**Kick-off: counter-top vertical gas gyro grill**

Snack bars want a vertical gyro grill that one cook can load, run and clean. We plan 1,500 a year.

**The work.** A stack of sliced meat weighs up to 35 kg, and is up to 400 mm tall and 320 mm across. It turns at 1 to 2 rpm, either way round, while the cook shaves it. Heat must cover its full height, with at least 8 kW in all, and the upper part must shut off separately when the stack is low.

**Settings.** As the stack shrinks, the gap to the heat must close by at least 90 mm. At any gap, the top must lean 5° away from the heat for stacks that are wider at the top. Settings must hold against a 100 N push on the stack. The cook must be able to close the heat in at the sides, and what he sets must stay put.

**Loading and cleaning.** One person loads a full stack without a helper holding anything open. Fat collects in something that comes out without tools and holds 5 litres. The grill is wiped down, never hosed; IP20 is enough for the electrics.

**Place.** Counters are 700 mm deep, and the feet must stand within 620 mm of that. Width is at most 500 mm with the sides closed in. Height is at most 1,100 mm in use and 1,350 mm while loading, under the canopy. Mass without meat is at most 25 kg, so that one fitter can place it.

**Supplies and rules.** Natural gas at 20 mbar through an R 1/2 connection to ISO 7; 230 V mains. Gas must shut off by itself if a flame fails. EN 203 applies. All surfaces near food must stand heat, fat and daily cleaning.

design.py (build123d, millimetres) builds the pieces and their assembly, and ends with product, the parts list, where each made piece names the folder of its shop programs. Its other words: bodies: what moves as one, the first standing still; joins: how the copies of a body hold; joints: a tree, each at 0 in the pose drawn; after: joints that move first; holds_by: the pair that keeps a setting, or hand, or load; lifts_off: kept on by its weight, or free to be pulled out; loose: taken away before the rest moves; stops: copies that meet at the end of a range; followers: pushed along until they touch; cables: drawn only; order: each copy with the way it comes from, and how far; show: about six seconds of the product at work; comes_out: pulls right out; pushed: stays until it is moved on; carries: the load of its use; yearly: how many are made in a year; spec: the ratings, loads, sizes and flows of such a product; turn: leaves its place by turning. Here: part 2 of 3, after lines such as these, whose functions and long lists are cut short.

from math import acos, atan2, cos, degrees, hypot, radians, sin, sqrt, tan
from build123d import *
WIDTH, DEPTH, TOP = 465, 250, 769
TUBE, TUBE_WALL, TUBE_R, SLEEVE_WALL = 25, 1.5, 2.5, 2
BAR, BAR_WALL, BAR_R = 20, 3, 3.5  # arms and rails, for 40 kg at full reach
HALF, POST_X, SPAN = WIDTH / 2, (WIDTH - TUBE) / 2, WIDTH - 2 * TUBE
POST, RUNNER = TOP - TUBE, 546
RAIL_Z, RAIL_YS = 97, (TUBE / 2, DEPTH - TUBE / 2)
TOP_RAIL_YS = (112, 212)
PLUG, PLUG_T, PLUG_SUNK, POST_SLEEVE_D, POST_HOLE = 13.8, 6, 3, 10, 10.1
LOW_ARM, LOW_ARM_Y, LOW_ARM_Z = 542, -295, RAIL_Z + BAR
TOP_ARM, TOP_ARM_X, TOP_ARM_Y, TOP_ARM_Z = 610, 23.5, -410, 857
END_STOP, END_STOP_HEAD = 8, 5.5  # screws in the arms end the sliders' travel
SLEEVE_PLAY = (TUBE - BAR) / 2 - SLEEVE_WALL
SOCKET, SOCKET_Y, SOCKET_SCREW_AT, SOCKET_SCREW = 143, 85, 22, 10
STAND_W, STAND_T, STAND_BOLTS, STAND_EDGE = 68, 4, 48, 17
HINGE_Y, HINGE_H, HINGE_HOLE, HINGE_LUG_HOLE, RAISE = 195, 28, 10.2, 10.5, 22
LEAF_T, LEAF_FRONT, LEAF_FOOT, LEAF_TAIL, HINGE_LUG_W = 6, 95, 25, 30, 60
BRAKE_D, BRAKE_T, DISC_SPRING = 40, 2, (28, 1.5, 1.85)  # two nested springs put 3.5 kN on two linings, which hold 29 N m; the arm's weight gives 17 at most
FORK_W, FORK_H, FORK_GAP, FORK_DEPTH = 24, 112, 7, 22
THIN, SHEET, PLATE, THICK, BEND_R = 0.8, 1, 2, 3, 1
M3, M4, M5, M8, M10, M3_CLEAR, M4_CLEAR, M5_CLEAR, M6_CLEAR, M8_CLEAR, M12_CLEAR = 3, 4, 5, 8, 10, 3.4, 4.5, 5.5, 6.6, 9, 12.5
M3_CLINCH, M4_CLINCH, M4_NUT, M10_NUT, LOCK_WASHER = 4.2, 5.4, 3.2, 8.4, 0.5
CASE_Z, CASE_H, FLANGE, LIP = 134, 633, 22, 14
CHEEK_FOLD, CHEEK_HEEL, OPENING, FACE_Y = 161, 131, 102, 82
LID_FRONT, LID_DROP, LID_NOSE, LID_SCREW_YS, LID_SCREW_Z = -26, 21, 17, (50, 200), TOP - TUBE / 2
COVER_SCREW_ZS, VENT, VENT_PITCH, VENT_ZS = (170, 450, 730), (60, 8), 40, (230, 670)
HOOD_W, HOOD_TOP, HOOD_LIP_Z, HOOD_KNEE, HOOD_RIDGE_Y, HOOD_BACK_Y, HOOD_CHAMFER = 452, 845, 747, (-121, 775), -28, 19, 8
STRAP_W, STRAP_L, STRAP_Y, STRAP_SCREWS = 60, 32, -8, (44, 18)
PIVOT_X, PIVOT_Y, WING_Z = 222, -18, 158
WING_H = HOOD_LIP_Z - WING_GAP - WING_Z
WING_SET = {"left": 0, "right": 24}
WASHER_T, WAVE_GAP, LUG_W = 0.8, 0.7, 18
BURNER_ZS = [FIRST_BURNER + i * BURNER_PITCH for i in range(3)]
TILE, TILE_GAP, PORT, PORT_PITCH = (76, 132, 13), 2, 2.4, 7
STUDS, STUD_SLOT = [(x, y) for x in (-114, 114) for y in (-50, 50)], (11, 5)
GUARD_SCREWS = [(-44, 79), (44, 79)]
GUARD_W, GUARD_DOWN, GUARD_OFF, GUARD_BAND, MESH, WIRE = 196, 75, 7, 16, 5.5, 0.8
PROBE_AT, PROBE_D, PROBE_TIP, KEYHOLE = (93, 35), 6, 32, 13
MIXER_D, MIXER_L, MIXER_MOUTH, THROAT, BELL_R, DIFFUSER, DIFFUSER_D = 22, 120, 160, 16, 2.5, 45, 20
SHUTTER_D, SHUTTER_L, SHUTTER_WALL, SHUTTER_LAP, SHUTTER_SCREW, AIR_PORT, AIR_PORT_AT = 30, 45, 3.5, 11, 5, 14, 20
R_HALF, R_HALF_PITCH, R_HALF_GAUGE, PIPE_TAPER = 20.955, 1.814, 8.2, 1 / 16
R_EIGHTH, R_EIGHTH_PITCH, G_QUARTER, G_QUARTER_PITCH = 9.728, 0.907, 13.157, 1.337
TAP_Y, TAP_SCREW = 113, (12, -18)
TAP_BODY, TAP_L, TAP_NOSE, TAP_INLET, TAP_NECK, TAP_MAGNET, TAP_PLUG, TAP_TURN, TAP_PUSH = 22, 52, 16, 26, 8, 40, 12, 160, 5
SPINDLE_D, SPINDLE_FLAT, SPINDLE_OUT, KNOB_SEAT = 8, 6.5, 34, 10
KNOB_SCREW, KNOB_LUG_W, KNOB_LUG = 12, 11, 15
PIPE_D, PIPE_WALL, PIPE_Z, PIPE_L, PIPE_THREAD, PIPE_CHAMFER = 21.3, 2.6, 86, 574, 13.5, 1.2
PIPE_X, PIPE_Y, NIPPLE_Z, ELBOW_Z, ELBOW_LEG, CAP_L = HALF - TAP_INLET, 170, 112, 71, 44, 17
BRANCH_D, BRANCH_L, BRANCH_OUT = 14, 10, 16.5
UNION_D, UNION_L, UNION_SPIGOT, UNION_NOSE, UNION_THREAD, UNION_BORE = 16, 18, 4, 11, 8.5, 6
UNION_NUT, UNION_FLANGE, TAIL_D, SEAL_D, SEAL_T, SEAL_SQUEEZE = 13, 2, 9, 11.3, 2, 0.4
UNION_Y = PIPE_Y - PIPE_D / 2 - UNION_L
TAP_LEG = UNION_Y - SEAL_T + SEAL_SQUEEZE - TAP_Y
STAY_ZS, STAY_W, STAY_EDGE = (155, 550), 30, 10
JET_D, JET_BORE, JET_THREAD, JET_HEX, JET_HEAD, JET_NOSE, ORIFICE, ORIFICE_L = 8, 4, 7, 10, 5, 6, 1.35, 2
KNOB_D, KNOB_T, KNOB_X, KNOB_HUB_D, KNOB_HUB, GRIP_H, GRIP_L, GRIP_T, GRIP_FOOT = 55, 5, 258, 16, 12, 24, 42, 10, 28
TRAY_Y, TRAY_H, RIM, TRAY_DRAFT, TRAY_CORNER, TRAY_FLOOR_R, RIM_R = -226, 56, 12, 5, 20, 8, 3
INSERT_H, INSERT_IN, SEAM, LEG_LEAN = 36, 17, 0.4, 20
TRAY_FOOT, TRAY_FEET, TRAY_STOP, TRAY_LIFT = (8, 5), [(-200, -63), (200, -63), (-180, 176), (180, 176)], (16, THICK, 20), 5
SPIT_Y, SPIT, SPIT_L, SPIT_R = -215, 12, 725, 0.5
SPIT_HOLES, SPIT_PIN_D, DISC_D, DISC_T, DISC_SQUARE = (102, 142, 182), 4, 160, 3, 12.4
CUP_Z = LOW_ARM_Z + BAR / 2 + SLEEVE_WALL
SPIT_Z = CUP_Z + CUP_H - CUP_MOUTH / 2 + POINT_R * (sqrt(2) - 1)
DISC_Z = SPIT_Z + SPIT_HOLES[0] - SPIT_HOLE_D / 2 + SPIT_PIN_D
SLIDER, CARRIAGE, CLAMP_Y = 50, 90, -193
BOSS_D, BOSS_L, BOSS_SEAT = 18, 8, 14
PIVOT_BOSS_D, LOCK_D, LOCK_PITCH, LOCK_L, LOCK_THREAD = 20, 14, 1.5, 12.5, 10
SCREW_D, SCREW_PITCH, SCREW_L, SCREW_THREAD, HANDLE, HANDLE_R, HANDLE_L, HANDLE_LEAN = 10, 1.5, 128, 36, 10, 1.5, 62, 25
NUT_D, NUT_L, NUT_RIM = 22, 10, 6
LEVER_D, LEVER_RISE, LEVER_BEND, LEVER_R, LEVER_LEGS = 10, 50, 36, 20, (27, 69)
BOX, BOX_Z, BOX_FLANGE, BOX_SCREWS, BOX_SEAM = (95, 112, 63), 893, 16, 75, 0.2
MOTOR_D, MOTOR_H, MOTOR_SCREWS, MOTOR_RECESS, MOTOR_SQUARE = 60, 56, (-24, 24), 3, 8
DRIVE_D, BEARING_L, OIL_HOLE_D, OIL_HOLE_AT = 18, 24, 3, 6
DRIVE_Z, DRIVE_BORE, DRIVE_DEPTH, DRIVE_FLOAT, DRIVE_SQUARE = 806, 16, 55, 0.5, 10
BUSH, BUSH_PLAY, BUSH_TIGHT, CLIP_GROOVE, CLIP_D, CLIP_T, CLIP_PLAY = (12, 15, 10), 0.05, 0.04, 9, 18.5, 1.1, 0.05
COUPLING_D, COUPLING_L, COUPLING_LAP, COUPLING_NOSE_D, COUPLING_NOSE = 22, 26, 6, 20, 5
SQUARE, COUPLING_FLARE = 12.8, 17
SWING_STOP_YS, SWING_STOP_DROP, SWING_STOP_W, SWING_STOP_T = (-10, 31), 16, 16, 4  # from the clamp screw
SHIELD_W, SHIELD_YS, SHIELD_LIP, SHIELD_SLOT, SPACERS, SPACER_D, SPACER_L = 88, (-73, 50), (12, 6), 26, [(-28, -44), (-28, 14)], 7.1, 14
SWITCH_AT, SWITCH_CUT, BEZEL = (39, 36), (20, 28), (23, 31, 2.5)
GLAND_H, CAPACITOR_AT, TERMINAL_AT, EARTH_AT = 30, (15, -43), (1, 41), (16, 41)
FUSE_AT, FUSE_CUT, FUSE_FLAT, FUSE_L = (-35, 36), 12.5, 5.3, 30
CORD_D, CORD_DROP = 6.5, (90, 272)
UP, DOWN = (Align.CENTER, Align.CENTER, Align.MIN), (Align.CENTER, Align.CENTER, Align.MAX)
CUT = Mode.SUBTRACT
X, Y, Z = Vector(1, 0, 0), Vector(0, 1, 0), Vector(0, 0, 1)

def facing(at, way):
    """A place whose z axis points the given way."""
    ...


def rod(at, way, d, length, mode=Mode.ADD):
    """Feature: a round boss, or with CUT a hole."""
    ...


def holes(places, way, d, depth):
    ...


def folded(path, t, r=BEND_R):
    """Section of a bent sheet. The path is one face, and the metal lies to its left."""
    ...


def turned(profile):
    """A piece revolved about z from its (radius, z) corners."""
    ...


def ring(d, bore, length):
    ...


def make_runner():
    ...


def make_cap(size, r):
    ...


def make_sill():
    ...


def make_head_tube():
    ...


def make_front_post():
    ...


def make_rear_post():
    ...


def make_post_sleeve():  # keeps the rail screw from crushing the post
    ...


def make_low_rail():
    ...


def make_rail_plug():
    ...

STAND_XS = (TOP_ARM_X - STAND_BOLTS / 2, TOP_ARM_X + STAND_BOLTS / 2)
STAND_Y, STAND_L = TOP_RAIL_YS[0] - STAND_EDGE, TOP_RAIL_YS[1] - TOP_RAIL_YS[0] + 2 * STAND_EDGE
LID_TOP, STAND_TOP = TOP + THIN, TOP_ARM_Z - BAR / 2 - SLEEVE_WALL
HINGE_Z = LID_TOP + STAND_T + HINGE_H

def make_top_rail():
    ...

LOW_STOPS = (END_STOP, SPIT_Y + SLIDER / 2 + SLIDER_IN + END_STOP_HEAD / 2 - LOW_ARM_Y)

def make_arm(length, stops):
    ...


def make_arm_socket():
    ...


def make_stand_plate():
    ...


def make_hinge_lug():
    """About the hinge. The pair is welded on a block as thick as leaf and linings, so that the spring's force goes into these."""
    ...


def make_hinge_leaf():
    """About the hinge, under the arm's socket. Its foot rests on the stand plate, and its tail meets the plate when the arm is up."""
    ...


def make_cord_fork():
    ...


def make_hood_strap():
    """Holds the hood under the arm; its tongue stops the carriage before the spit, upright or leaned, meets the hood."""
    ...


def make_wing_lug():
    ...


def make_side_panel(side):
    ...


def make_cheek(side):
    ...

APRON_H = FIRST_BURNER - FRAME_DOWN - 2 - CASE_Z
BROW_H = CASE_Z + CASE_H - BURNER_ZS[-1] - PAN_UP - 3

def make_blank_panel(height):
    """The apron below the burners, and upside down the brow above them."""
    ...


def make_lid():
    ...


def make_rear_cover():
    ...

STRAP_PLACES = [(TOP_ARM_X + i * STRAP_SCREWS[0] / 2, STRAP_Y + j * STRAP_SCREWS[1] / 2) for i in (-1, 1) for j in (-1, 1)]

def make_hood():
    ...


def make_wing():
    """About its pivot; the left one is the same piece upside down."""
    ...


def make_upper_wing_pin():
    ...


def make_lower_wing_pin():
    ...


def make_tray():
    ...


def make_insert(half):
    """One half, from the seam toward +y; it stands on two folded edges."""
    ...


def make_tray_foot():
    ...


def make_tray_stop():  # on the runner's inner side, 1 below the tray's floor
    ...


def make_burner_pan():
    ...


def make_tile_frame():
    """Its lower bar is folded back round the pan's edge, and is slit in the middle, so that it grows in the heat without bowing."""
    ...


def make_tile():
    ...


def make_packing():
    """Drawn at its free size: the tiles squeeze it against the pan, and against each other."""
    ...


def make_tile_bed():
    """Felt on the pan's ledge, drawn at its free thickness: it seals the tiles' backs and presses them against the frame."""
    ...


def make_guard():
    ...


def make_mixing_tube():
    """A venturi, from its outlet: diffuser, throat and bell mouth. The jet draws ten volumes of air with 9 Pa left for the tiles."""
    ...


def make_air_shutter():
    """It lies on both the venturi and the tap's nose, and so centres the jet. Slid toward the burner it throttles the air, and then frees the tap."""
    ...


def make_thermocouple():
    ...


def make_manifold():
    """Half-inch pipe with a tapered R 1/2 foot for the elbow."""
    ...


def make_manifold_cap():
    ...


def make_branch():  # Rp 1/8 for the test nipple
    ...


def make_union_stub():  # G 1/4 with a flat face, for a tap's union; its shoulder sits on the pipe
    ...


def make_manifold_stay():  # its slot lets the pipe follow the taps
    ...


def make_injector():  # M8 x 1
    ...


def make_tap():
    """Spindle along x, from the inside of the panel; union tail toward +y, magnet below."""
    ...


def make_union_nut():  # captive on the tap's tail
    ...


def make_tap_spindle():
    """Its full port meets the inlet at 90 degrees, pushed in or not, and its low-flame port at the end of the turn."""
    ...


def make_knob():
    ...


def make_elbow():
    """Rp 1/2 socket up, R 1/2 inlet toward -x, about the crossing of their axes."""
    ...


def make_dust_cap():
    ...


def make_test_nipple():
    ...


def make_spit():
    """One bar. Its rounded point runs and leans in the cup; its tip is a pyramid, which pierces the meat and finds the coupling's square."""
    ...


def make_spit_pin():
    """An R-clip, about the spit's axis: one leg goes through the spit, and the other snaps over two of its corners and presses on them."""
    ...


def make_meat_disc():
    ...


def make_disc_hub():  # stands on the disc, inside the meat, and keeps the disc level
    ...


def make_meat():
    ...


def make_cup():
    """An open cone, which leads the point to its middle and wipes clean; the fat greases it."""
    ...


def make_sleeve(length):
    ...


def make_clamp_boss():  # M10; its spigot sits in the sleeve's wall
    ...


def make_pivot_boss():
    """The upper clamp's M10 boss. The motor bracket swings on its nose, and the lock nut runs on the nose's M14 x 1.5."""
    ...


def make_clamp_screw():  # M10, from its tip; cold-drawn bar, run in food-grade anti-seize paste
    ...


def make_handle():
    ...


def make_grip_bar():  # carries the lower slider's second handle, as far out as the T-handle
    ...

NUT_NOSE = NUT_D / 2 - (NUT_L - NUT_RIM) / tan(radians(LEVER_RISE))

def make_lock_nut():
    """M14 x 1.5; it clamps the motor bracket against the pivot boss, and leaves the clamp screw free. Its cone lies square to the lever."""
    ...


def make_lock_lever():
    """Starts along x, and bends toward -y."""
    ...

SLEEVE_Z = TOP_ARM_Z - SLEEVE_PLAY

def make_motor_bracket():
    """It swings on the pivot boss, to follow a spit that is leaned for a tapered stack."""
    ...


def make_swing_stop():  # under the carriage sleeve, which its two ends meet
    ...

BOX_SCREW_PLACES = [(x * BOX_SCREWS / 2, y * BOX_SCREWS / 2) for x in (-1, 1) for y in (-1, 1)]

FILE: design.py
def make_motor_box():
    w, d, h, bend = BOX[0] / 2, BOX[1] / 2, BOX[2], BEND_R + SHEET
    with BuildPart() as p:
        with BuildSketch(Plane.XZ):
            add(folded([(BOX_FLANGE - w, h), (-w, h), (-w, 0), (w, 0), (w, h), (w - BOX_FLANGE, h)], SHEET))
        extrude(amount=d - SHEET - BOX_SEAM, both=True)
        with GridLocations(BOX[0], BOX[1], 2, 2):  # corner reliefs, which also drain the box
            Box(2 * bend, 2 * bend, bend, align=UP, mode=CUT)
        with BuildSketch(Plane.YZ):
            add(folded([(-d, h), (-d, 0), (d, 0), (d, h)], SHEET))
        extrude(amount=w - bend, both=True)
        with Locations(*[(0, s * (d - SHEET / 2), bend) for s in (-1, 1)]):
            Box(BOX[0], SHEET, h - bend, align=UP)
        holes([(0, 0)], Z, DRIVE_D + 0.2, SHEET)
        holes([(0, y) for y in MOTOR_SCREWS], Z, M4_CLEAR, SHEET)
        holes(SPACERS, Z, SPACER_D, SHEET)
        holes([CAPACITOR_AT, TERMINAL_AT, EARTH_AT], Z, M4, SHEET)
        holes([(x, y, h) for x, y in BOX_SCREW_PLACES], -Z, M3_CLINCH, SHEET)
        holes([(0, d, GLAND_H)], -Y, M12_CLEAR, SHEET)
        with BuildSketch(Plane.XZ.offset(-d)):  # the flat keeps the fuse holder from turning
            with Locations(FUSE_AT):
                Circle(FUSE_CUT / 2)
            split(bisect_by=Plane.YZ.offset(FUSE_AT[0] - FUSE_FLAT))
        extrude(amount=SHEET, mode=CUT)
        with Locations((w, *SWITCH_AT)):
            Box(2 * SHEET, *SWITCH_CUT, mode=CUT)
    return p.part


def make_box_lid():
    with BuildPart() as p:
        with BuildSketch():
            RectangleRounded(*BOX[:2], 1)
        extrude(amount=SHEET)
        holes(BOX_SCREW_PLACES, Z, M3_CLEAR, SHEET)
    return p.part


SHIELD_Z = SHEET - SPACER_L - THIN


def make_heat_shield():
    front, back = SHIELD_YS
    with BuildPart() as p:
        with BuildSketch(Plane.YZ):
            add(folded([(front - SHIELD_LIP[0], SHIELD_Z + SHIELD_LIP[1]), (front, SHIELD_Z), (back, SHIELD_Z)], THIN))
        extrude(amount=SHIELD_W / 2, both=True)
        fillet([e for e in p.edges() if abs(e.length - THIN) < 0.01 and e.center().Y < front - SHIELD_LIP[0] / 2], 2)
        with BuildSketch():
            SlotCenterPoint((0, back), (0, 0), SHIELD_SLOT)
        extrude(amount=SHIELD_Z, mode=CUT)
        holes(SPACERS, -Z, M4_CLEAR, SPACER_L)
    return p.part


BEARING_Z = BOX_Z + SHEET - BEARING_L
DRIVE_L, CLIP_AT = BEARING_Z - DRIVE_FLOAT - DRIVE_Z, BOX_Z + SHEET - DRIVE_Z
DRIVE_END = CLIP_AT + MOTOR_RECESS - DRIVE_FLOAT + DRIVE_SQUARE


def make_bearing_tube():
    """Welded in the bracket. Its two bushes take all the spit's side loads, and the motor gives only torque."""
    with BuildPart() as p:
        add(ring(DRIVE_D, BUSH[1], BEARING_L))
        holes([(0, 0, OIL_HOLE_AT)], -Y, OIL_HOLE_D, DRIVE_D)
    return p.part


def make_drive_tube():
    """Hollow for the spit's tip. Its journal hangs in the bushes on an E-clip, and its square end enters the motor's socket."""
    r, bore, journal, groove = DRIVE_D / 2, DRIVE_BORE / 2, (BUSH[0] - BUSH_PLAY) / 2, CLIP_GROOVE / 2
    clip_top = CLIP_AT + CLIP_T + CLIP_PLAY
    with BuildPart() as p:
        add(turned([(bore, 0), (r, 0), (r, DRIVE_L), (journal, DRIVE_L), (journal, CLIP_AT), (groove, CLIP_AT), (groove, clip_top), (journal, clip_top),
                    (journal, DRIVE_END - DRIVE_SQUARE), (0, DRIVE_END - DRIVE_SQUARE), (0, DRIVE_DEPTH + bore * tan(radians(20))), (bore, DRIVE_DEPTH)]))
        with Locations((0, 0, DRIVE_END)):
            Box(MOTOR_SQUARE, MOTOR_SQUARE, DRIVE_SQUARE, align=DOWN)
    return p.part


COUPLING_BORE = DRIVE_D + 0.5


def make_coupling():
    """A flared square socket, in which the spit may stand 3 degrees out of line."""
    r, nose, seat = COUPLING_D / 2, COUPLING_NOSE_D / 2, COUPLING_L - COUPLING_LAP
    with BuildPart() as p:
        add(turned([(0, COUPLING_FLARE / 2), (COUPLING_FLARE / 2, 0), (nose, 0), (nose, COUPLING_NOSE), (r, COUPLING_NOSE), (r, COUPLING_L), (COUPLING_BORE / 2, COUPLING_L), (COUPLING_BORE / 2, seat), (0, seat)]))
        Box(SQUARE, SQUARE, seat, align=UP, mode=CUT)
    return p.part


def make_gearmotor():
    with BuildPart() as p:
        rod((0, 0, 0), Z, MOTOR_D, MOTOR_H)
        holes([(0, 0)], Z, CLIP_D + 2, MOTOR_RECESS)
        holes([(0, 0)], Z, 15.06, 17)
        holes([(0, 0, 10)], Z, 20.2, 5)
        holes([(0, y) for y in MOTOR_SCREWS], Z, M4, 8)
    return p.part


def make_motor_shaft():
    with BuildPart() as p:
        rod((0, 0, MOTOR_RECESS), Z, 15, 13)
        rod((0, 0, 10), Z, 20, 4.9)  # its last gear
        Box(MOTOR_SQUARE + 0.4, MOTOR_SQUARE + 0.4, MOTOR_RECESS + DRIVE_SQUARE + 1, align=UP, mode=CUT)
    return p.part


def make_switch():
    """The panel's face is z = 0, and the rocker's length lies along y."""
    with BuildPart() as p:
        Box(*BEZEL, align=UP)
        Box(SWITCH_CUT[0] - 0.2, SWITCH_CUT[1] - 0.2, 15, align=DOWN)
        with BuildSketch(Plane.YZ):  # barbs
            edge = SWITCH_CUT[1] / 2
            Polygon((-edge - 0.4, -SHEET), (0.1 - edge, -7), (edge - 0.1, -7), (edge + 0.4, -SHEET), align=None)
        extrude(amount=3, both=True)
        with Locations((0, 0, -15)), GridLocations(0, 9, 1, 3):
            Box(6.3, 0.8, 8, align=DOWN)
        Box(14.4, 24, 8, mode=CUT)
        holes([(-8.5, 0, 0)], X, 2.1, 17)
    return p.part


def make_rocker():
    with BuildPart() as p:
        with BuildSketch(Plane.YZ):
            Polygon((-11, -1.5), (11, -1.5), (10, 8), (0, 6.5), (-10, 8), align=None)
        extrude(amount=7, both=True)
        rod((-8.4, 0, 0), X, 2, 16.8)
    return p.part


def make_fuse_holder():  # the panel's face is z = 0
    r = FUSE_CUT / 2
    with BuildPart() as p:
        add(turned([(0, -FUSE_L), (1.5, -FUSE_L), (1.5, 7 - FUSE_L), (r - 0.1, 7 - FUSE_L), (r - 0.1, 0), (7.5, 0), (7.5, 2.5), (5, 2.5), (5, 7), (0, 7)]))
        with BuildSketch(Plane.YZ):  # barbs
            Polygon((-r - 0.4, -SHEET), (0.3 - r, -7), (r - 0.3, -7), (r + 0.4, -SHEET), align=None)
        extrude(amount=1.2, both=True)
        with Locations((0.1 - FUSE_FLAT, 0)):
            Box(r, FUSE_CUT, FUSE_L, align=(Align.MAX, Align.CENTER, Align.MAX), mode=CUT)
    return p.part


def make_eared_block(length, width, height):  # capacitor or terminal block, about its fixing hole
    with BuildPart() as p:
        Box(14, 10, 2, align=UP)
        with Locations((-7 - length / 2, 0)):
            Box(length, width, height, align=UP)
        holes([(0, 0)], Z, M4_CLEAR, 2)
    return p.part


def make_earth_tag():
    with BuildPart() as p:
        add(ring(8, 4.3, 0.8))
        with Locations((7, 0)):
            Box(8, 3.5, 0.8, align=UP)
        rod((6, 0, 1.75), X, 3.5, 6)
    return p.part


def make_mains_plug():
    with BuildPart() as p:
        add(turned([(0, 0), (5, 0), (7, 18), (18, 30), (18, 50), (0, 50)]))
        for y in (-9.5, 9.5):
            rod((0, y, 50), Z, 4.8, 19)
    return p.part


# ---- Standard parts

def make_screw(d, length, head_d, head_h, point=0, socket=False):
    r = d / 2
    shank = [(0, -length), (0.35, -length), (r, point - length)] if point else [(0, -length), (r, -length)]
    crown = [(head_d / 2, head_h)] if socket else [(head_d / 2, 0.4 * head_h), (0.42 * head_d, 0.75 * head_h), (head_d / 4, head_h)]
    with BuildPart() as p:
        add(turned([*shank, (r, 0), (head_d / 2, 0), *crown, (0, head_h)]))
        with BuildSketch(Plane.XY.offset(head_h)):
            RegularPolygon(0.33 * d, 6)
        extrude(amount=-head_h / 2, mode=CUT)
    return p.part


def make_set_screw(d, length):
    with BuildPart() as p:
        Cylinder(d / 2, length, align=DOWN)
        chamfer(p.edges().sort_by(Axis.Z)[0], d / 8)
        with BuildSketch():
            RegularPolygon(d / 4, 6, major_radius=False)
        extrude(amount=-d / 2, mode=CUT)
    return p.part


def make_nut(d, across, height):
    with BuildPart() as p:
        with BuildSketch():
            RegularPolygon(across / 2, 6, major_radius=False)
            Circle(d / 2, mode=CUT)
        extrude(amount=height)
    return p.part


def make_bolt(d, length, across, height):
    with BuildPart() as p:
        with BuildSketch():
            RegularPolygon(across / 2, 6, major_radius=False)
        extrude(amount=height)
        rod((0, 0, 0), -Z, d, length)
    return p.part


def make_disc_spring(d, t, fitted):
    return turned([(HINGE_HOLE / 2, fitted - t), (d / 2, 0), (d / 2, t), (HINGE_HOLE / 2, fitted)])


def make_e_clip():
    with BuildPart() as p:
        add(ring(CLIP_D, CLIP_GROOVE, CLIP_T))
        Box(CLIP_D, 0.85 * CLIP_GROOVE, CLIP_T, align=(Align.MIN, Align.CENTER, Align.MIN), mode=CUT)
    return p.part


def make_clinch_nut(d, shank, body, height):
    return turned([(d / 2, -0.9), (shank / 2, -0.9), (shank / 2, 0), (body / 2, 0), (body / 2, height), (d / 2, height)])


def make_pin(d, length):
    return turned([(0, 0), (d / 2, 0), (d / 2, length), (0, length)])


def make_gland():
    with BuildPart() as p:
        add(turned([(0, -8), (6, -8), (6, 5.5), (8.4, 5.5), (8.4, 17), (6, 22), (0, 22)]))
        add(make_nut(12, 15, 3.5))
        holes([(0, 0, -8)], Z, CORD_D, 30)
    return p.part


# ---- Places

SIDES = (-1, 1)
FORWARD, BACKWARD, ACROSS = Rot(90, 0, 0), Rot(-90, 0, 0), Rot(0, 90, 0)  # a piece's z toward -y, +y, +x
BURNERS = [Pos(0, FACE_Y + THIN, z) * FORWARD for z in BURNER_ZS]
TAPS = [Pos(HALF, TAP_Y, z) for z in BURNER_ZS]
WING_TURN = {-1: Rot(0, 0, WING_SET["left"]), 1: Rot(0, 0, -WING_SET["right"])}
PIVOTS = [Pos(s * PIVOT_X, PIVOT_Y) for s in SIDES]
MOTOR_BOX = Pos(0, SPIT_Y, BOX_Z)

SWITCH = MOTOR_BOX * Pos(BOX[0] / 2, *SWITCH_AT) * Plane.YZ.location
SLIDER_X, CARRIAGE_X, SLIDER_Z = -SLEEVE_PLAY, TOP_ARM_X + SLEEVE_PLAY, LOW_ARM_Z - SLEEVE_PLAY
LOW_TIP, TOP_TIP = Vector(-BAR / 2, SPIT_Y, SLIDER_Z), Vector(TOP_ARM_X + BAR / 2, CLAMP_Y, SLEEVE_Z)
GRIP_ROOT = Vector(SLIDER_X + TUBE / 2, SPIT_Y, SLIDER_Z)
GRIP_BAR = BAR / 2 + SCREW_L - GRIP_ROOT.X
SHUTTER_X = MIXER_MOUTH - SHUTTER_LAP
HINGE = Pos(TOP_ARM_X, HINGE_Y, HINGE_Z) * Plane.YZ.location
LUG_IN, LUG_OUT = LEAF_T / 2 + BRAKE_T, LEAF_T / 2 + BRAKE_T + STAND_T
HINGE_NUT_AT = LUG_OUT + DISC_SPRING[1] + DISC_SPRING[2]
SOCKET_SCREW_Y = SOCKET_Y + SOCKET_SCREW_AT
BRACKET_X = CARRIAGE_X + TUBE / 2 + BOSS_L
NUT_X, PIVOT_NUT_Z = BRACKET_X + THICK, CASE_Z - THICK - WAVE_GAP
FORK_X, FORK_Y = TOP_ARM_X + (TUBE + FORK_W) / 2, SOCKET_Y + 20
PLUG_AT = Vector(CORD_DROP[0] - 30, CORD_DROP[1] + 28, 18)

if __name__ == "__main__":
    runner, runner_cap, arm_cap, sill, head_tube = make_runner(), make_cap(TUBE, TUBE_R), make_cap(BAR, BAR_R), make_sill(), make_head_tube()
    front_post, rear_post, low_rail, rail_plug, top_rail = make_front_post(), make_rear_post(), make_low_rail(), make_rail_plug(), make_top_rail()
    post_sleeve, lug, wing, upper_pin, lower_pin = make_post_sleeve(), make_wing_lug(), make_wing(), make_upper_wing_pin(), make_lower_wing_pin()

    pan, tile_frame, tile, packing, guard = make_burner_pan(), make_tile_frame(), make_tile(), make_packing(), make_guard()
    mixer, shutter, probe, bed, stay = make_mixing_tube(), make_air_shutter(), make_thermocouple(), make_tile_bed(), make_manifold_stay()
    stub, union_nut, seal = make_union_stub(), make_union_nut(), ring(SEAL_D, UNION_BORE, SEAL_T)
    tap, spindle, injector, knob = make_tap(), make_tap_spindle(), make_injector(), make_knob()
    clamp_screw, handle, tray_foot, tray_stop = make_clamp_screw(), make_handle(), make_tray_foot(), make_tray_stop()
    tapping, m3_screw = make_screw(3.5, 9.5, 6.6, 2.9, 2.8), make_screw(3, 6, 5.6, 2.4)
    m4_screw, guard_screw, motor_screw = [make_screw(4, length, 8, 3.1) for length in (6, 8, 10)]
    m5_screw, m6_screw, stop_screw, set_screw = make_screw(5, 25, 9.5, 2.75), make_screw(6, 35, 10.5, 3.3), make_screw(3, 5, END_STOP_HEAD, 3, socket=True), make_set_screw(M5, KNOB_SCREW)
    stud, m4_nut, m12_nut, probe_nut, jam_nut = make_pin(4, 8), make_nut(4, 7, M4_NUT), make_nut(12, 18, 6), make_nut(6, 10, 3), make_nut(4, 7, 2)
    m3_clinch, m4_clinch = make_clinch_nut(M3, M3_CLINCH, 6.3, 1.5), make_clinch_nut(M4, M4_CLINCH, 7.9, 2)
    hinge_lug, lining, bush = make_hinge_lug(), ring(BRAKE_D, HINGE_HOLE, BRAKE_T), ring(BUSH[1] + BUSH_TIGHT, BUSH[0], BUSH[2])
    washer, wave_washer, spacer = ring(9, 4.3, WASHER_T), ring(9, 4.3, LOCK_WASHER), ring(SPACER_D, M4, SPACER_L)
    assembly = Compound(children=[
        *[Pos(s * POST_X, DEPTH - PLATE, TUBE / 2) * FORWARD * runner for s in SIDES],  # Runner
        *[Pos(s * POST_X, y, TUBE / 2) * FORWARD * runner_cap for s in SIDES for y in (DEPTH - PLATE - RUNNER, DEPTH)],  # Runner cap
        *[Pos(s * (POST_X - TUBE / 2 - TRAY_STOP[0] / 2), DEPTH - PLATE - RUNNER + TRAY_STOP[1] / 2, TUBE - 1) * tray_stop for s in SIDES],  # Tray stop
        *[Pos(s * POST_X, DEPTH, 1.5 * TUBE) * FORWARD * sill for s in SIDES],  # Sill
        *[Pos(s * POST_X, 0, TOP - TUBE / 2) * BACKWARD * head_tube for s in SIDES],  # Head tube
        *[Pos(s * POST_X, RAIL_YS[0], TUBE) * front_post for s in SIDES],  # Front post
        *[Pos(s * POST_X, RAIL_YS[1], TUBE) * Rot(0, 0, 180) * rear_post for s in SIDES],  # Rear post
        *[Pos(s * POST_X - TUBE / 2, y, RAIL_Z) * ACROSS * post_sleeve for s in SIDES for y in RAIL_YS],  # Post sleeve
        *[pivot * Pos(0, 0, CASE_Z - THICK) * lug for pivot in PIVOTS],  # Wing lug
        *[Pos(-SPAN / 2, y, RAIL_Z) * ACROSS * low_rail for y in RAIL_YS],  # Low rail
        *[Pos(x, y, RAIL_Z) * ACROSS * rail_plug for y in RAIL_YS for x in (PLUG_SUNK - SPAN / 2, SPAN / 2 - PLUG_SUNK - PLUG_T)],  # Rail plug
        *[facing((s * HALF, y, RAIL_Z), s * X) * m6_screw for s in SIDES for y in RAIL_YS],  # Rail screw
        *[Pos(-SPAN / 2, y, TOP - BAR / 2) * Plane.YZ.location * top_rail for y in TOP_RAIL_YS],  # Top rail
        Pos(0, LOW_ARM_Y, LOW_ARM_Z) * BACKWARD * make_arm(LOW_ARM, LOW_STOPS),  # Lower arm-1
        Pos(TOP_ARM_X, TOP_ARM_Y, TOP_ARM_Z) * BACKWARD * make_arm(TOP_ARM, [END_STOP]),  # Upper arm-1
        *[Pos(0, y, LOW_ARM_Z) * FORWARD * arm_cap for y in (LOW_ARM_Y, LOW_ARM_Y + LOW_ARM + PLATE)],  # Arm cap
        Pos(TOP_ARM_X, TOP_ARM_Y, TOP_ARM_Z) * FORWARD * arm_cap,  # Arm cap-3
        Pos(TOP_ARM_X, SOCKET_Y, TOP_ARM_Z + SLEEVE_PLAY) * BACKWARD * make_arm_socket(),  # Arm socket-1
        Pos(TOP_ARM_X, SOCKET_SCREW_Y, STAND_TOP + TUBE) * make_nut(M8, 14, 6.5),  # Socket nut-1
        Pos(TOP_ARM_X, SOCKET_SCREW_Y, TOP_ARM_Z + BAR / 2 + SOCKET_SCREW) * make_set_screw(M8, SOCKET_SCREW),  # Socket screw-1
        *[facing((-BAR / 2, LOW_ARM_Y + at, LOW_ARM_Z), -X) * stop_screw for at in LOW_STOPS],  # Stop screw
        facing((TOP_ARM_X - BAR / 2, TOP_ARM_Y + END_STOP, TOP_ARM_Z), -X) * stop_screw,  # Stop screw-3
        Pos(TOP_ARM_X, STAND_Y, LID_TOP) * make_stand_plate(),  # Stand plate-1
        *[HINGE * Pos(0, 0, at) * hinge_lug for at in (-LUG_OUT, LUG_IN)],  # Hinge lug
        HINGE * Pos(0, 0, -LEAF_T / 2) * make_hinge_leaf(),  # Hinge leaf-1
        *[HINGE * Pos(0, 0, at) * lining for at in (-LUG_IN, LEAF_T / 2)],  # Friction disc
        HINGE * facing((0, 0, -LUG_OUT), -Z) * make_bolt(M10, 40, 16, 6.4),  # Hinge bolt-1
        *[HINGE * Pos(0, 0, LUG_OUT + at) * make_disc_spring(*DISC_SPRING) for at in (0, DISC_SPRING[1])],  # Disc spring
        HINGE * Pos(0, 0, HINGE_NUT_AT) * make_nut(M10, 16, M10_NUT),  # Hinge nut-1
        HINGE * Pos(0, 0, HINGE_NUT_AT + M10_NUT) * make_nut(M10, 16, 5),  # Hinge jam nut-1
        *[Pos(x, y, LID_TOP + STAND_T) * m5_screw for x in STAND_XS for y in TOP_RAIL_YS],  # Stand screw
        Pos(FORK_X, FORK_Y, STAND_TOP) * FORWARD * make_cord_fork(),  # Cord fork-1
        Pos(TOP_ARM_X, STRAP_Y, HOOD_TOP) * make_hood_strap(),  # Hood strap-1
        Pos(0, 0, CASE_Z) * make_cheek("left"),  # Left cheek-1
        Pos(0, 0, CASE_Z) * make_cheek("right"),  # Right cheek-1
        Pos(0, FACE_Y, CASE_Z) * make_blank_panel(APRON_H),  # Apron-1
        Pos(0, FACE_Y, CASE_Z + CASE_H) * Rot(0, 180, 0) * make_blank_panel(BROW_H),  # Brow-1
        Pos(0, 0, CASE_Z) * make_side_panel("left"),  # Left panel-1
        Pos(0, 0, CASE_Z) * make_side_panel("right"),  # Right panel-1
        Pos(0, 0, TOP) * make_lid(),  # Lid-1
        *[facing((s * (HALF + 2 * THIN), y, LID_SCREW_Z), s * X) * tapping for s in SIDES for y in LID_SCREW_YS],  # Lid screw
        Pos(0, DEPTH + THIN, CASE_Z) * make_rear_cover(),  # Rear cover-1
        *[facing((s * POST_X, DEPTH + 2 * THIN, z), Y) * tapping for s in SIDES for z in COVER_SCREW_ZS],  # Cover screw
        Pos(0, 0, HOOD_LIP_Z) * make_hood(),  # Hood-1
        *[Pos(x, y, HOOD_TOP + PLATE) * m4_screw for x, y in STRAP_PLACES],  # Strap screw
        *[facing((x, y, HOOD_TOP - SHEET), -Z) * m4_clinch for x, y in STRAP_PLACES],  # Hood nut
        *[pivot * Pos(0, 0, WING_Z + WING_H / 2) * WING_TURN[s] * Rot(0, 90 - 90 * s, 0) * wing for s, pivot in zip(SIDES, PIVOTS)],  # Wing
        *[pivot * Pos(0, 0, WING_Z + WING_H) * upper_pin for pivot in PIVOTS],  # Upper wing pin
        *[pivot * facing((0, 0, WING_Z), -Z) * lower_pin for pivot in PIVOTS],  # Lower wing pin
        *[pivot * Pos(0, 0, CASE_Z) * washer for pivot in PIVOTS],  # Wing washer
        *[pivot * Pos(0, 0, PIVOT_NUT_Z) * wave_washer for pivot in PIVOTS],  # Wave washer
        *[pivot * facing((0, 0, PIVOT_NUT_Z), -Z) * m4_nut for pivot in PIVOTS],  # Pivot nut
        *[pivot * facing((0, 0, PIVOT_NUT_Z - M4_NUT), -Z) * jam_nut for pivot in PIVOTS],  # Jam nut
        *[b * pan for b in BURNERS],  # Burner pan
        *[b * Pos(s * (TILE[0] + TILE_GAP) / 2, 0) * tile for b in BURNERS for s in SIDES],  # Tile
        *[b * bed for b in BURNERS],  # Tile bed
        *[b * packing for b in BURNERS],  # Tile packing
        *[b * tile_frame for b in BURNERS],  # Tile frame
        *[b * Pos(0, 0, THIN) * guard for b in BURNERS],  # Mesh guard
        *[b * Pos(x, y, THIN + 2 * WIRE) * guard_screw for b in BURNERS for x, y in GUARD_SCREWS],  # Guard screw
        *[b * facing((x, y, -THIN), -Z) * m4_nut for b in BURNERS for x, y in GUARD_SCREWS],  # Guard nut
        *[b * Pos(*PROBE_AT, THIN) * probe for b in BURNERS],  # Thermocouple
        *[b * facing((*PROBE_AT, -THIN), -Z) * probe_nut for b in BURNERS],  # Thermocouple nut
        *[b * facing((x, y, THIN + SHEET), -Z) * stud for b in BURNERS for x, y in STUDS],  # Burner stud
        *[b * facing((x, y, -THIN), -Z) * m4_nut for b in BURNERS for x, y in STUDS],  # Burner nut
        *[Pos(MIXER_MOUTH - MIXER_L, TAP_Y, z) * ACROSS * mixer for z in BURNER_ZS],  # Mixing tube
        *[Pos(SHUTTER_X, TAP_Y + SHUTTER_D / 2 - SHUTTER_WALL - MIXER_D / 2, z) * Plane.YZ.location * shutter for z in BURNER_ZS],  # Air shutter
        *[facing((SHUTTER_X + SHUTTER_SCREW, TAP_Y + MIXER_D / 2 + 6, z), Y) * m3_screw for z in BURNER_ZS],  # Shutter screw
        Pos(PIPE_X, PIPE_Y, PIPE_Z) * make_manifold(),  # Manifold-1
        Pos(PIPE_X, PIPE_Y, PIPE_Z + PIPE_L) * make_manifold_cap(),  # Manifold cap-1
        Pos(PIPE_X, PIPE_Y - BRANCH_OUT, NIPPLE_Z) * BACKWARD * make_branch(),  # Branch-1
        *[Pos(PIPE_X, UNION_Y + UNION_L, z) * FORWARD * stub for z in BURNER_ZS],  # Union stub
        *[Pos(PIPE_X, UNION_Y + SEAL_SQUEEZE / 2, z) * FORWARD * seal for z in BURNER_ZS],  # Union seal
        *[Pos(SPAN / 2 - THICK, RAIL_YS[1], z) * Plane.YZ.location * stay for z in STAY_ZS],  # Manifold stay
        *[facing((SPAN / 2 - THICK, RAIL_YS[1], z), -X) * tapping for z in STAY_ZS],  # Stay screw
        Pos(PIPE_X, PIPE_Y - BRANCH_OUT - 1, NIPPLE_Z) * FORWARD * make_test_nipple(),  # Test nipple-1
        Pos(PIPE_X, PIPE_Y, ELBOW_Z) * make_elbow(),  # Inlet elbow-1
        facing((PIPE_X - ELBOW_LEG + CAP_L, PIPE_Y, ELBOW_Z), -X) * make_dust_cap(),  # Dust cap-1
        *[t * tap for t in TAPS],  # Gas tap
        *[t * spindle for t in TAPS],  # Tap spindle
        *[t * Pos(-TAP_INLET, TAP_LEG - 2 * UNION_FLANGE) * BACKWARD * union_nut for t in TAPS],  # Union nut
        *[t * facing((-TAP_L, 0, 0), -X) * injector for t in TAPS],  # Injector
        *[t * facing((THIN, 0, 0), X) * m12_nut for t in TAPS],  # Tap nut
        *[t * facing((THIN, *TAP_SCREW), X) * m4_screw for t in TAPS],  # Tap screw
        *[t * Pos(KNOB_X - HALF, 0) * Plane.YZ.location * Rot(0, 0, 180) * knob for t in TAPS],  # Knob
        *[t * facing((KNOB_X - HALF - KNOB_HUB / 2, 0, SPINDLE_D / 2 - SPINDLE_FLAT - KNOB_SCREW), -Z) * set_screw for t in TAPS],  # Knob screw
        Pos(0, TRAY_Y, TUBE) * make_tray(),  # Tray-1
        *[Pos(x, TRAY_Y + y, TUBE - TRAY_FOOT[1]) * tray_foot for x, y in TRAY_FEET],  # Tray foot
        Pos(0, TRAY_Y, TUBE + INSERT_H) * make_insert("rear"),  # Rear insert-1
        Pos(0, TRAY_Y, TUBE + INSERT_H) * Rot(0, 0, 180) * make_insert("front"),  # Front insert-1
        Pos(SLIDER_X, SPIT_Y - SLIDER / 2, SLIDER_Z) * BACKWARD * Rot(0, 0, 180) * make_sleeve(SLIDER),  # Slider sleeve-1
        Pos(CARRIAGE_X, CLAMP_Y - CARRIAGE / 2, SLEEVE_Z) * BACKWARD * make_sleeve(CARRIAGE),  # Carriage sleeve-1
        Pos(0, SPIT_Y, CUP_Z) * make_cup(),  # Cup-1
        facing((SLIDER_X - TUBE / 2, SPIT_Y, SLIDER_Z), -X) * make_clamp_boss(),  # Clamp boss-1

        facing((CARRIAGE_X + TUBE / 2, CLAMP_Y, SLEEVE_Z), X) * make_pivot_boss(),  # Pivot boss-1
        facing(LOW_TIP, -X) * clamp_screw,  # Clamp screw-1
        facing(TOP_TIP, X) * clamp_screw,  # Clamp screw-2
        Pos(LOW_TIP - X * (SCREW_L + HANDLE / 2)) * FORWARD * handle,  # Handle-1
        Pos(TOP_TIP + X * (SCREW_L + HANDLE / 2)) * Rot(-HANDLE_LEAN, 0, 0) * handle,  # Handle-2
        facing(GRIP_ROOT, X) * make_grip_bar(),  # Grip bar-1
        Pos(GRIP_ROOT + X * (GRIP_BAR + HANDLE / 2)) * FORWARD * handle,  # Handle-3
        facing((NUT_X, CLAMP_Y, SLEEVE_Z), X) * make_lock_nut(),  # Lock nut-1
        Pos(NUT_X + (NUT_L + NUT_RIM) / 2, CLAMP_Y, SLEEVE_Z + (NUT_D / 2 + NUT_NOSE) / 2) * FORWARD * Rot(0, 0, LEVER_RISE) * make_lock_lever(),  # Lock lever-1
        Pos(0, SPIT_Y, SPIT_Z) * make_spit(),  # Spit-1
        Pos(0, SPIT_Y, DISC_Z - SPIT_PIN_D / 2) * make_spit_pin(),  # Spit pin-1
        Pos(0, SPIT_Y, DISC_Z) * make_meat_disc(),  # Meat disc-1

        Pos(0, SPIT_Y, DISC_Z + DISC_T) * make_disc_hub(),  # Disc hub-1
        Pos(0, SPIT_Y, DISC_Z + DISC_T) * make_meat(),  # Meat-1
        Pos(0, SPIT_Y, DRIVE_Z) * make_drive_tube(),  # Drive tube-1
        Pos(0, SPIT_Y, DRIVE_Z + COUPLING_LAP - COUPLING_L) * make_coupling(),  # Coupling-1
        Pos(0, SPIT_Y, DRIVE_Z + CLIP_AT) * make_e_clip(),  # Drive clip-1
        Pos(0, SPIT_Y, BEARING_Z) * make_bearing_tube(),  # Bearing tube-1
        *[Pos(0, SPIT_Y, BEARING_Z + at) * bush for at in (0, BEARING_L - BUSH[2])],  # Bush
        MOTOR_BOX * make_motor_bracket(),  # Motor bracket-1
        Pos(BRACKET_X, CLAMP_Y, SLEEVE_Z - SWING_STOP_DROP) * make_swing_stop(),  # Swing stop-1
        MOTOR_BOX * make_motor_box(),  # Motor box-1
        MOTOR_BOX * Pos(0, 0, BOX[2]) * make_box_lid(),  # Box lid-1
        *[MOTOR_BOX * Pos(x, y, BOX[2] + SHEET) * m3_screw for x, y in BOX_SCREW_PLACES],  # Box screw
        *[MOTOR_BOX * facing((x, y, BOX[2] - SHEET), -Z) * m3_clinch for x, y in BOX_SCREW_PLACES],  # Lid nut
        MOTOR_BOX * Pos(0, 0, SHEET) * make_gearmotor(),  # Gearmotor-1
        MOTOR_BOX * Pos(0, 0, SHEET) * make_motor_shaft(),  # Motor shaft-1
        *[MOTOR_BOX * facing((0, y, -THICK - LOCK_WASHER), -Z) * motor_screw for y in MOTOR_SCREWS],  # Motor screw
        *[MOTOR_BOX * Pos(*at) * wave_washer for at in [(0, y, -THICK - LOCK_WASHER) for y in MOTOR_SCREWS] + [(*EARTH_AT, SHEET + 0.8)]],  # Lock washer
        *[MOTOR_BOX * facing((x, y, SHEET), -Z) * spacer for x, y in SPACERS],  # Shield spacer
        MOTOR_BOX * make_heat_shield(),  # Heat shield-1
        *[MOTOR_BOX * facing((x, y, SHIELD_Z), -Z) * m4_screw for x, y in SPACERS],  # Shield screw
        *[MOTOR_BOX * Pos(at) * stud for at in (CAPACITOR_AT, TERMINAL_AT, EARTH_AT)],  # Box stud
        MOTOR_BOX * Pos(*CAPACITOR_AT, SHEET) * make_eared_block(30, 12, 22),  # Capacitor-1
        MOTOR_BOX * Pos(*TERMINAL_AT, SHEET) * make_eared_block(22, 16, 14),  # Terminal block-1
        MOTOR_BOX * Pos(*EARTH_AT, SHEET) * make_earth_tag(),  # Earth tag-1
        *[MOTOR_BOX * Pos(*at, SHEET + t) * m4_nut for at, t in ((CAPACITOR_AT, 2), (TERMINAL_AT, 2), (EARTH_AT, 0.8 + LOCK_WASHER))],  # Box nut
        MOTOR_BOX * Pos(FUSE_AT[0], BOX[1] / 2, FUSE_AT[1]) * BACKWARD * make_fuse_holder(),  # Fuse holder-1
        SWITCH * make_switch(),  # Switch-1
        SWITCH * make_rocker(),  # Rocker-1
        MOTOR_BOX * facing((0, BOX[1] / 2, GLAND_H), Y) * make_gland(),  # Cord gland-1
        MOTOR_BOX * facing((0, BOX[1] / 2 - SHEET, GLAND_H), -Y) * m12_nut,  # Gland nut-1
        facing(PLUG_AT, -X) * make_mains_plug(),  # Mains plug-1
    ])


# ---- Product

def copies(name, *numbers):
    return [f"{name}-{n}" for n in numbers]


def first(name, count):
    return copies(name, *range(1, count + 1))


def put(names, way=Z, travel=40):
    return {"put": names if isinstance(names, list) else [names], "from": way, "travel": travel}


def group(name, *steps):
    return {"group": name, "steps": list(steps)}


def made(name, material="stainless steel 304", finish="stainless steel", **more):
    return {"folder": name.lower().replace(" ", "_"), "material": material, "finish": finish, **more}


def bought(name, finish="stainless steel", **more):
    return {"bought": name, "finish": finish, **more}


def thread(male, d, pitch, start, end):
    return {"male": male, "d": d, "pitch": pitch, "from": start, "to": end}


STAINLESS = """Runner, Runner cap, Sill, Head tube, Front post, Rear post, Post sleeve, Wing lug, Low rail, Rail plug, Top rail, Lower arm, Upper arm, Arm cap,
    Arm socket, Stand plate, Hinge lug, Hinge leaf, Cord fork, Hood strap, Left cheek, Right cheek, Apron, Brow, Left panel, Right panel, Lid, Rear cover, Hood, Wing,
    Upper wing pin, Lower wing pin, Burner pan, Tile frame, Mixing tube, Air shutter, Manifold, Manifold cap, Branch, Union stub, Manifold stay, Tray, Tray foot, Tray stop,
    Rear insert, Front insert, Slider sleeve, Carriage sleeve, Cup, Clamp boss, Pivot boss, Clamp screw, Handle, Grip bar, Lock nut, Lock lever, Spit,
    Meat disc, Disc hub, Drive tube, Coupling, Bearing tube, Motor bracket, Swing stop, Motor box, Box lid, Heat shield"""
TAP_UNIT = "gas safety tap with thermoelectric magnet valve, push and turn, G1/4 flat-faced union inlet, 8 mm spindle"
MOTOR_UNIT = "reversible synchronous spit gearmotor 230 V 14 W 1.5 rpm 6 N m, 8 mm square socket, with thermal fuse and earth lead"
SWITCH_UNIT = "rocker switch on-off-on 250 V 6 A, snap-in 28 x 20"

pieces = {name: made(name) for name in map(str.strip, STAINLESS.split(","))} | {
    "Clamp boss": made("Clamp boss", threads=[thread(False, SCREW_D, SCREW_PITCH, [0, 0, -SLEEVE_WALL], [0, 0, BOSS_L])]),
    "Pivot boss": made("Pivot boss", threads=[thread(False, SCREW_D, SCREW_PITCH, [0, 0, -SLEEVE_WALL], [0, 0, BOSS_L + LOCK_L]),
                                              thread(True, LOCK_D, LOCK_PITCH, [0, 0, BOSS_L + LOCK_L - LOCK_THREAD], [0, 0, BOSS_L + LOCK_L])]),
    "Lock nut": made("Lock nut", threads=[thread(False, LOCK_D, LOCK_PITCH, [0, 0, 0], [0, 0, NUT_L])]),
    "Clamp screw": made("Clamp screw", threads=[thread(True, SCREW_D, SCREW_PITCH, [0, 0, 0], [0, 0, SCREW_THREAD])]),
    "Union stub": made("Union stub", threads=[thread(True, G_QUARTER, G_QUARTER_PITCH, [0, 0, UNION_L - UNION_THREAD], [0, 0, UNION_L])]),
    "Injector": made("Injector", "brass C360", "brass", threads=[thread(True, JET_D, 1, [0, 0, -JET_THREAD], [0, 0, -2])]),
    "Knob": made("Knob", "bakelite", "black plastic"),
    **{f"{use} screw": bought("TAPPING 3.5x9.5") for use in ("Lid", "Cover", "Stay")},  # each in a tube's wall of over one pitch
    **{f"{use} screw": bought("ISO7045 M3x6") for use in ("Shutter", "Box")},
    **{f"{use} screw": bought("ISO7045 M4x6") for use in ("Strap", "Tap", "Shield")},
    **{f"{use} nut": bought("ISO4032 M4") for use in ("Burner", "Guard", "Box", "Pivot")},
    # Clinch studs, nuts and standoffs are of the hardened kind that is sold for stainless sheet
    **{f"{use} stud": bought("STUD M4x8") for use in ("Burner", "Box")},
    "Hood nut": bought("CLINCH M4"),
    "Lid nut": bought("CLINCH M3"),
    "Shield spacer": bought("STANDOFF M4x14"),
    "Guard screw": bought("ISO7045 M4x8"),
    "Motor screw": bought("ISO7045 M4x10"),
    "Stop screw": bought("ISO4762 M3x5"),
    "Knob screw": bought("ISO4026 M5x12"),
    "Rail screw": bought("ISO7380 M6x35"),
    "Stand screw": bought("ISO7380 M5x25"),
    "Wing washer": bought("ISO7089 M4"),
    "Wave washer": bought("DIN137 M4"),
    "Lock washer": bought("DIN137 M4"),
    "Jam nut": bought("ISO4035 M4"),
    "Thermocouple nut": bought("ISO4035 M6"),
    "Tap nut": bought("ISO4035 M12x1"),
    "Gland nut": bought("ISO4035 M12x1.5"),
    "Cord gland": bought("GLAND M12", "black plastic"),
    "Socket screw": bought("ISO4026 M8x10"),
    "Socket nut": bought("DIN 929 weld nut M8, stainless", material="stainless steel", grams=6, threads=[thread(False, M8, 1.25, [0, 0, 0], [0, 0, 6.5])]),
    "Hinge bolt": bought("ISO4017 M10x40"),
    "Hinge nut": bought("ISO4032 M10"),
    "Hinge jam nut": bought("ISO4035 M10"),
    "Disc spring": bought("DIN 2093 disc spring 28 x 10.2 x 1.5, stainless, 2.2 high when free, 1.75 kN as fitted", material="stainless spring steel 301", grams=6),
    "Friction disc": bought("sintered metal friction disc 40 x 10.2 x 2, friction 0.3, 400 C", "bronze", material="sintered bronze", grams=15),
    "Spit pin": bought("R-clip of 4 mm spring wire, DIN 11024, stainless", material="stainless spring steel 301", grams=15, flexible=True),
    "Drive clip": bought("DIN6799 9"),
    "Bush": bought("sintered bronze bush 12 x 15 x 10, with food-grade oil", "bronze", material="sintered bronze", grams=4),
    "Tile": bought("perforated cordierite burner tile 132 x 92 x 13, 1200 C, supplied sawn to 76 wide", "#d9584f paint", material="ceramic", grams=120),
    "Tile packing": bought("ceramic fibre felt gasket, 1260 C", "light grey paint", material="ceramic fibre felt", grams=6),
    "Tile bed": bought("ceramic fibre felt gasket 3 mm, 1260 C", "light grey paint", material="ceramic fibre felt", grams=3),
    "Mesh guard": bought("woven burner guard, 0.8 stainless wire at 5.5 pitch", material="stainless steel", grams=48),
    "Thermocouple": bought("gas thermocouple, M6 angled tip, 320 mm lead with M8 x 1 union", material="stainless steel", grams=8, threads=[thread(True, PROBE_D, 1, [0, 0, -1], [0, 0, -14])]),
    "Gas tap": bought(TAP_UNIT, "brass", material="brass", grams=140, threads=[
        thread(True, 12, 1, [0, 0, 0], [TAP_NECK, 0, 0]), thread(False, JET_D, 1, [-TAP_L, 0, 0], [JET_THREAD + 1.5 - TAP_L, 0, 0]), thread(False, M4, 0.7, [0, *TAP_SCREW], [-4, *TAP_SCREW])]),
    "Union nut": bought(TAP_UNIT, "brass", material="brass", grams=13, threads=[thread(False, G_QUARTER, G_QUARTER_PITCH, [0, 0, 2 * UNION_FLANGE], [0, 0, UNION_NUT])]),
    "Union seal": bought("flat gas seal for a G1/4 union, 11.3 x 6 x 2, EN 549", "black rubber", material="rubber FKM", grams=0.3),
    "Tap spindle": bought(TAP_UNIT, "brass", material="brass", grams=30),
    "Test nipple": bought("gas pressure test nipple R1/8 with sealing screw", "brass", material="brass", grams=12, threads=[thread(True, R_EIGHTH, R_EIGHTH_PITCH, [0, 0, 0], [0, 0, -7])]),
    "Inlet elbow": bought("street elbow 1/2 inch, EN 10242, galvanised", "zinc steel", material="cast iron", grams=90, threads=[thread(False, R_HALF, R_HALF_PITCH, [0, 0, 26], [0, 0, 13])]),
    "Dust cap": bought("push-on thread protection cap 1/2 inch", "#d8c400 plastic", material="LDPE", grams=2),
    "Gearmotor": bought(MOTOR_UNIT, "zinc steel", material="steel", grams=480, threads=[thread(False, M4, 0.7, [0, y, 0], [0, y, 8]) for y in MOTOR_SCREWS]),
    "Motor shaft": bought(MOTOR_UNIT, "steel", material="steel", grams=15),
    "Switch": bought(SWITCH_UNIT, "black plastic", material="PA6", grams=8),
    "Rocker": bought(SWITCH_UNIT, "black plastic", material="PA6", grams=2),
    "Capacitor": bought("motor run capacitor 0.47 uF 450 V, 105 C", "black plastic", material="PBT-GF30", grams=12),
    "Fuse holder": bought("snap-in panel fuse holder 250 V with 5 x 20 fuse T 250 mA", "black plastic", material="PBT-GF30", grams=6),
    "Terminal block": bought("mains terminal block, 2 poles, 250 V 10 A", "white plastic", material="ceramic", grams=12),
    "Earth tag": bought("earth ring terminal M4", "brass", material="brass", grams=1),
    "Mains plug": bought("mains plug CEE 7/7 on 3 x 0.75 silicone cord, 180 C", "black plastic", material="PVC", grams=50),
    "Meat": bought("stack of sliced meat", "#c07a35 paint", material="meat", grams=24000, prop=True),
}

# TIG welds, pickled and passivated; the apron and brow, and the motor box on its bracket, are spot welded
welds = [
    *[(f"{a}-{n}", f"{b}-{n}") for n in (1, 2) for a, b in (
        ("Sill", "Runner"), ("Tray stop", "Runner"), ("Front post", "Sill"), ("Rear post", "Sill"), ("Head tube", "Front post"), ("Head tube", "Rear post"), ("Wing lug", "Front post"),
        ("Upper wing pin", "Wing"), ("Lower wing pin", "Wing"), ("Handle", "Clamp screw"))],
    *[(f"{a}-{n}", f"{b}-{(n + 1) // 2}") for n in range(1, 5) for a, b in (("Runner cap", "Runner"), ("Rail plug", "Low rail"))],
    *zip(first("Post sleeve", 4), ("Front post-1", "Rear post-1", "Front post-2", "Rear post-2")),
    *[(rail, tube) for rail in first("Top rail", 2) for tube in first("Head tube", 2)],
    *[(name, "Lower arm-1") for name in first("Low rail", 2) + first("Arm cap", 2)],
    *[(name, "Upper arm-1") for name in ("Arm cap-3", "Hood strap-1")],
    *[(name, "Arm socket-1") for name in ("Hinge leaf-1", "Socket nut-1", "Cord fork-1")],
    *[(name, "Stand plate-1") for name in first("Hinge lug", 2)],
    *[(name, "Tray-1") for name in first("Tray foot", 4)],
    ("Left cheek-1", "Front post-1"), ("Right cheek-1", "Front post-2"),
    *[(panel, cheek) for panel in ("Apron-1", "Brow-1") for cheek in ("Left cheek-1", "Right cheek-1")],
    *zip(first("Mixing tube", 3), first("Burner pan", 3)),
    *[(name, "Manifold-1") for name in ["Manifold cap-1", "Branch-1", *first("Union stub", 3), *first("Manifold stay", 2)]],
    ("Grip bar-1", "Slider sleeve-1"), ("Handle-3", "Grip bar-1"),
    ("Cup-1", "Slider sleeve-1"), ("Clamp boss-1", "Slider sleeve-1"), ("Pivot boss-1", "Carriage sleeve-1"), ("Swing stop-1", "Motor bracket-1"),
    ("Motor box-1", "Motor bracket-1"), ("Lock lever-1", "Lock nut-1"), ("Coupling-1", "Drive tube-1"), ("Bearing tube-1", "Motor bracket-1"), ("Disc hub-1", "Meat disc-1"),
]
CHEEK_STUDS = {"Left cheek-1": copies("Burner stud", 1, 2, 5, 6, 9, 10), "Right cheek-1": copies("Burner stud", 3, 4, 7, 8, 11, 12)}
presses = [
    *[(stud, cheek) for cheek, studs in CHEEK_STUDS.items() for stud in studs],
    *[(name, "Motor box-1") for name in first("Box stud", 3) + first("Shield spacer", 2) + first("Lid nut", 4)],
    *[(name, "Hood-1") for name in first("Hood nut", 4)],
    *zip(first("Tile packing", 3), first("Burner pan", 3)),
    ("Bush-1", "Bearing tube-1"), ("Bush-2", "Bearing tube-1"), ("Dust cap-1", "Inlet elbow-1"),
]


def side_frame(n):
    return group(f"side frame {n}", put(f"Sill-{n}"), put([f"Front post-{n}", f"Rear post-{n}"]), put(f"Head tube-{n}"), put(f"Runner-{n}", -Z),
                 put(f"Runner cap-{2 * n - 1}", -Y), put(f"Runner cap-{2 * n}", Y), put(f"Tray stop-{n}", -Z), put(f"Wing lug-{n}", -Y), put(copies("Post sleeve", 2 * n - 1, 2 * n), X))


def burner(n):
    return group(f"burner {n}", put(f"Burner pan-{n}"), put(f"Mixing tube-{n}", X, MIXER_L), put(f"Tile bed-{n}", -Y), put(f"Tile packing-{n}", -Y),
                 put(copies("Tile", 2 * n - 1, 2 * n), -Y), put(f"Tile frame-{n}", -Y),
                 group(f"probe {n}", put(f"Thermocouple-{n}"), put(f"Thermocouple nut-{n}", Y)), {"put": [f"@probe {n}"], "path": [KEYHOLE * Z, -40 * Y]},
                 put(f"Mesh guard-{n}", -Y), put(copies("Guard screw", 2 * n - 1, 2 * n), -Y), put(copies("Guard nut", 2 * n - 1, 2 * n), Y),
                 put(f"Air shutter-{n}", X))


order = [
    side_frame(1), side_frame(2),
    group("base", put(first("Low rail", 2)), put(copies("Rail plug", 1, 3), -X), put(copies("Rail plug", 2, 4), X), put("Lower arm-1"), put("Arm cap-1", -Y), put("Arm cap-2", Y)),
    put("@base"), put("@side frame 1", -X), put("@side frame 2", X), put(copies("Rail screw", 1, 2), -X), put(copies("Rail screw", 3, 4), X),
    *[group(cheek[:-2], put(cheek), put(studs, -Y)) for cheek, studs in CHEEK_STUDS.items()],
    put("@Left cheek", -Y, 120), put("@Right cheek", -Y, 120), put(["Apron-1", "Brow-1"], Y, 200), put(first("Top rail", 2)),
    *[step for n in (1, 2, 3) for step in (burner(n), put(f"@burner {n}", Y, 200))], put(first("Burner nut", 12), Y),
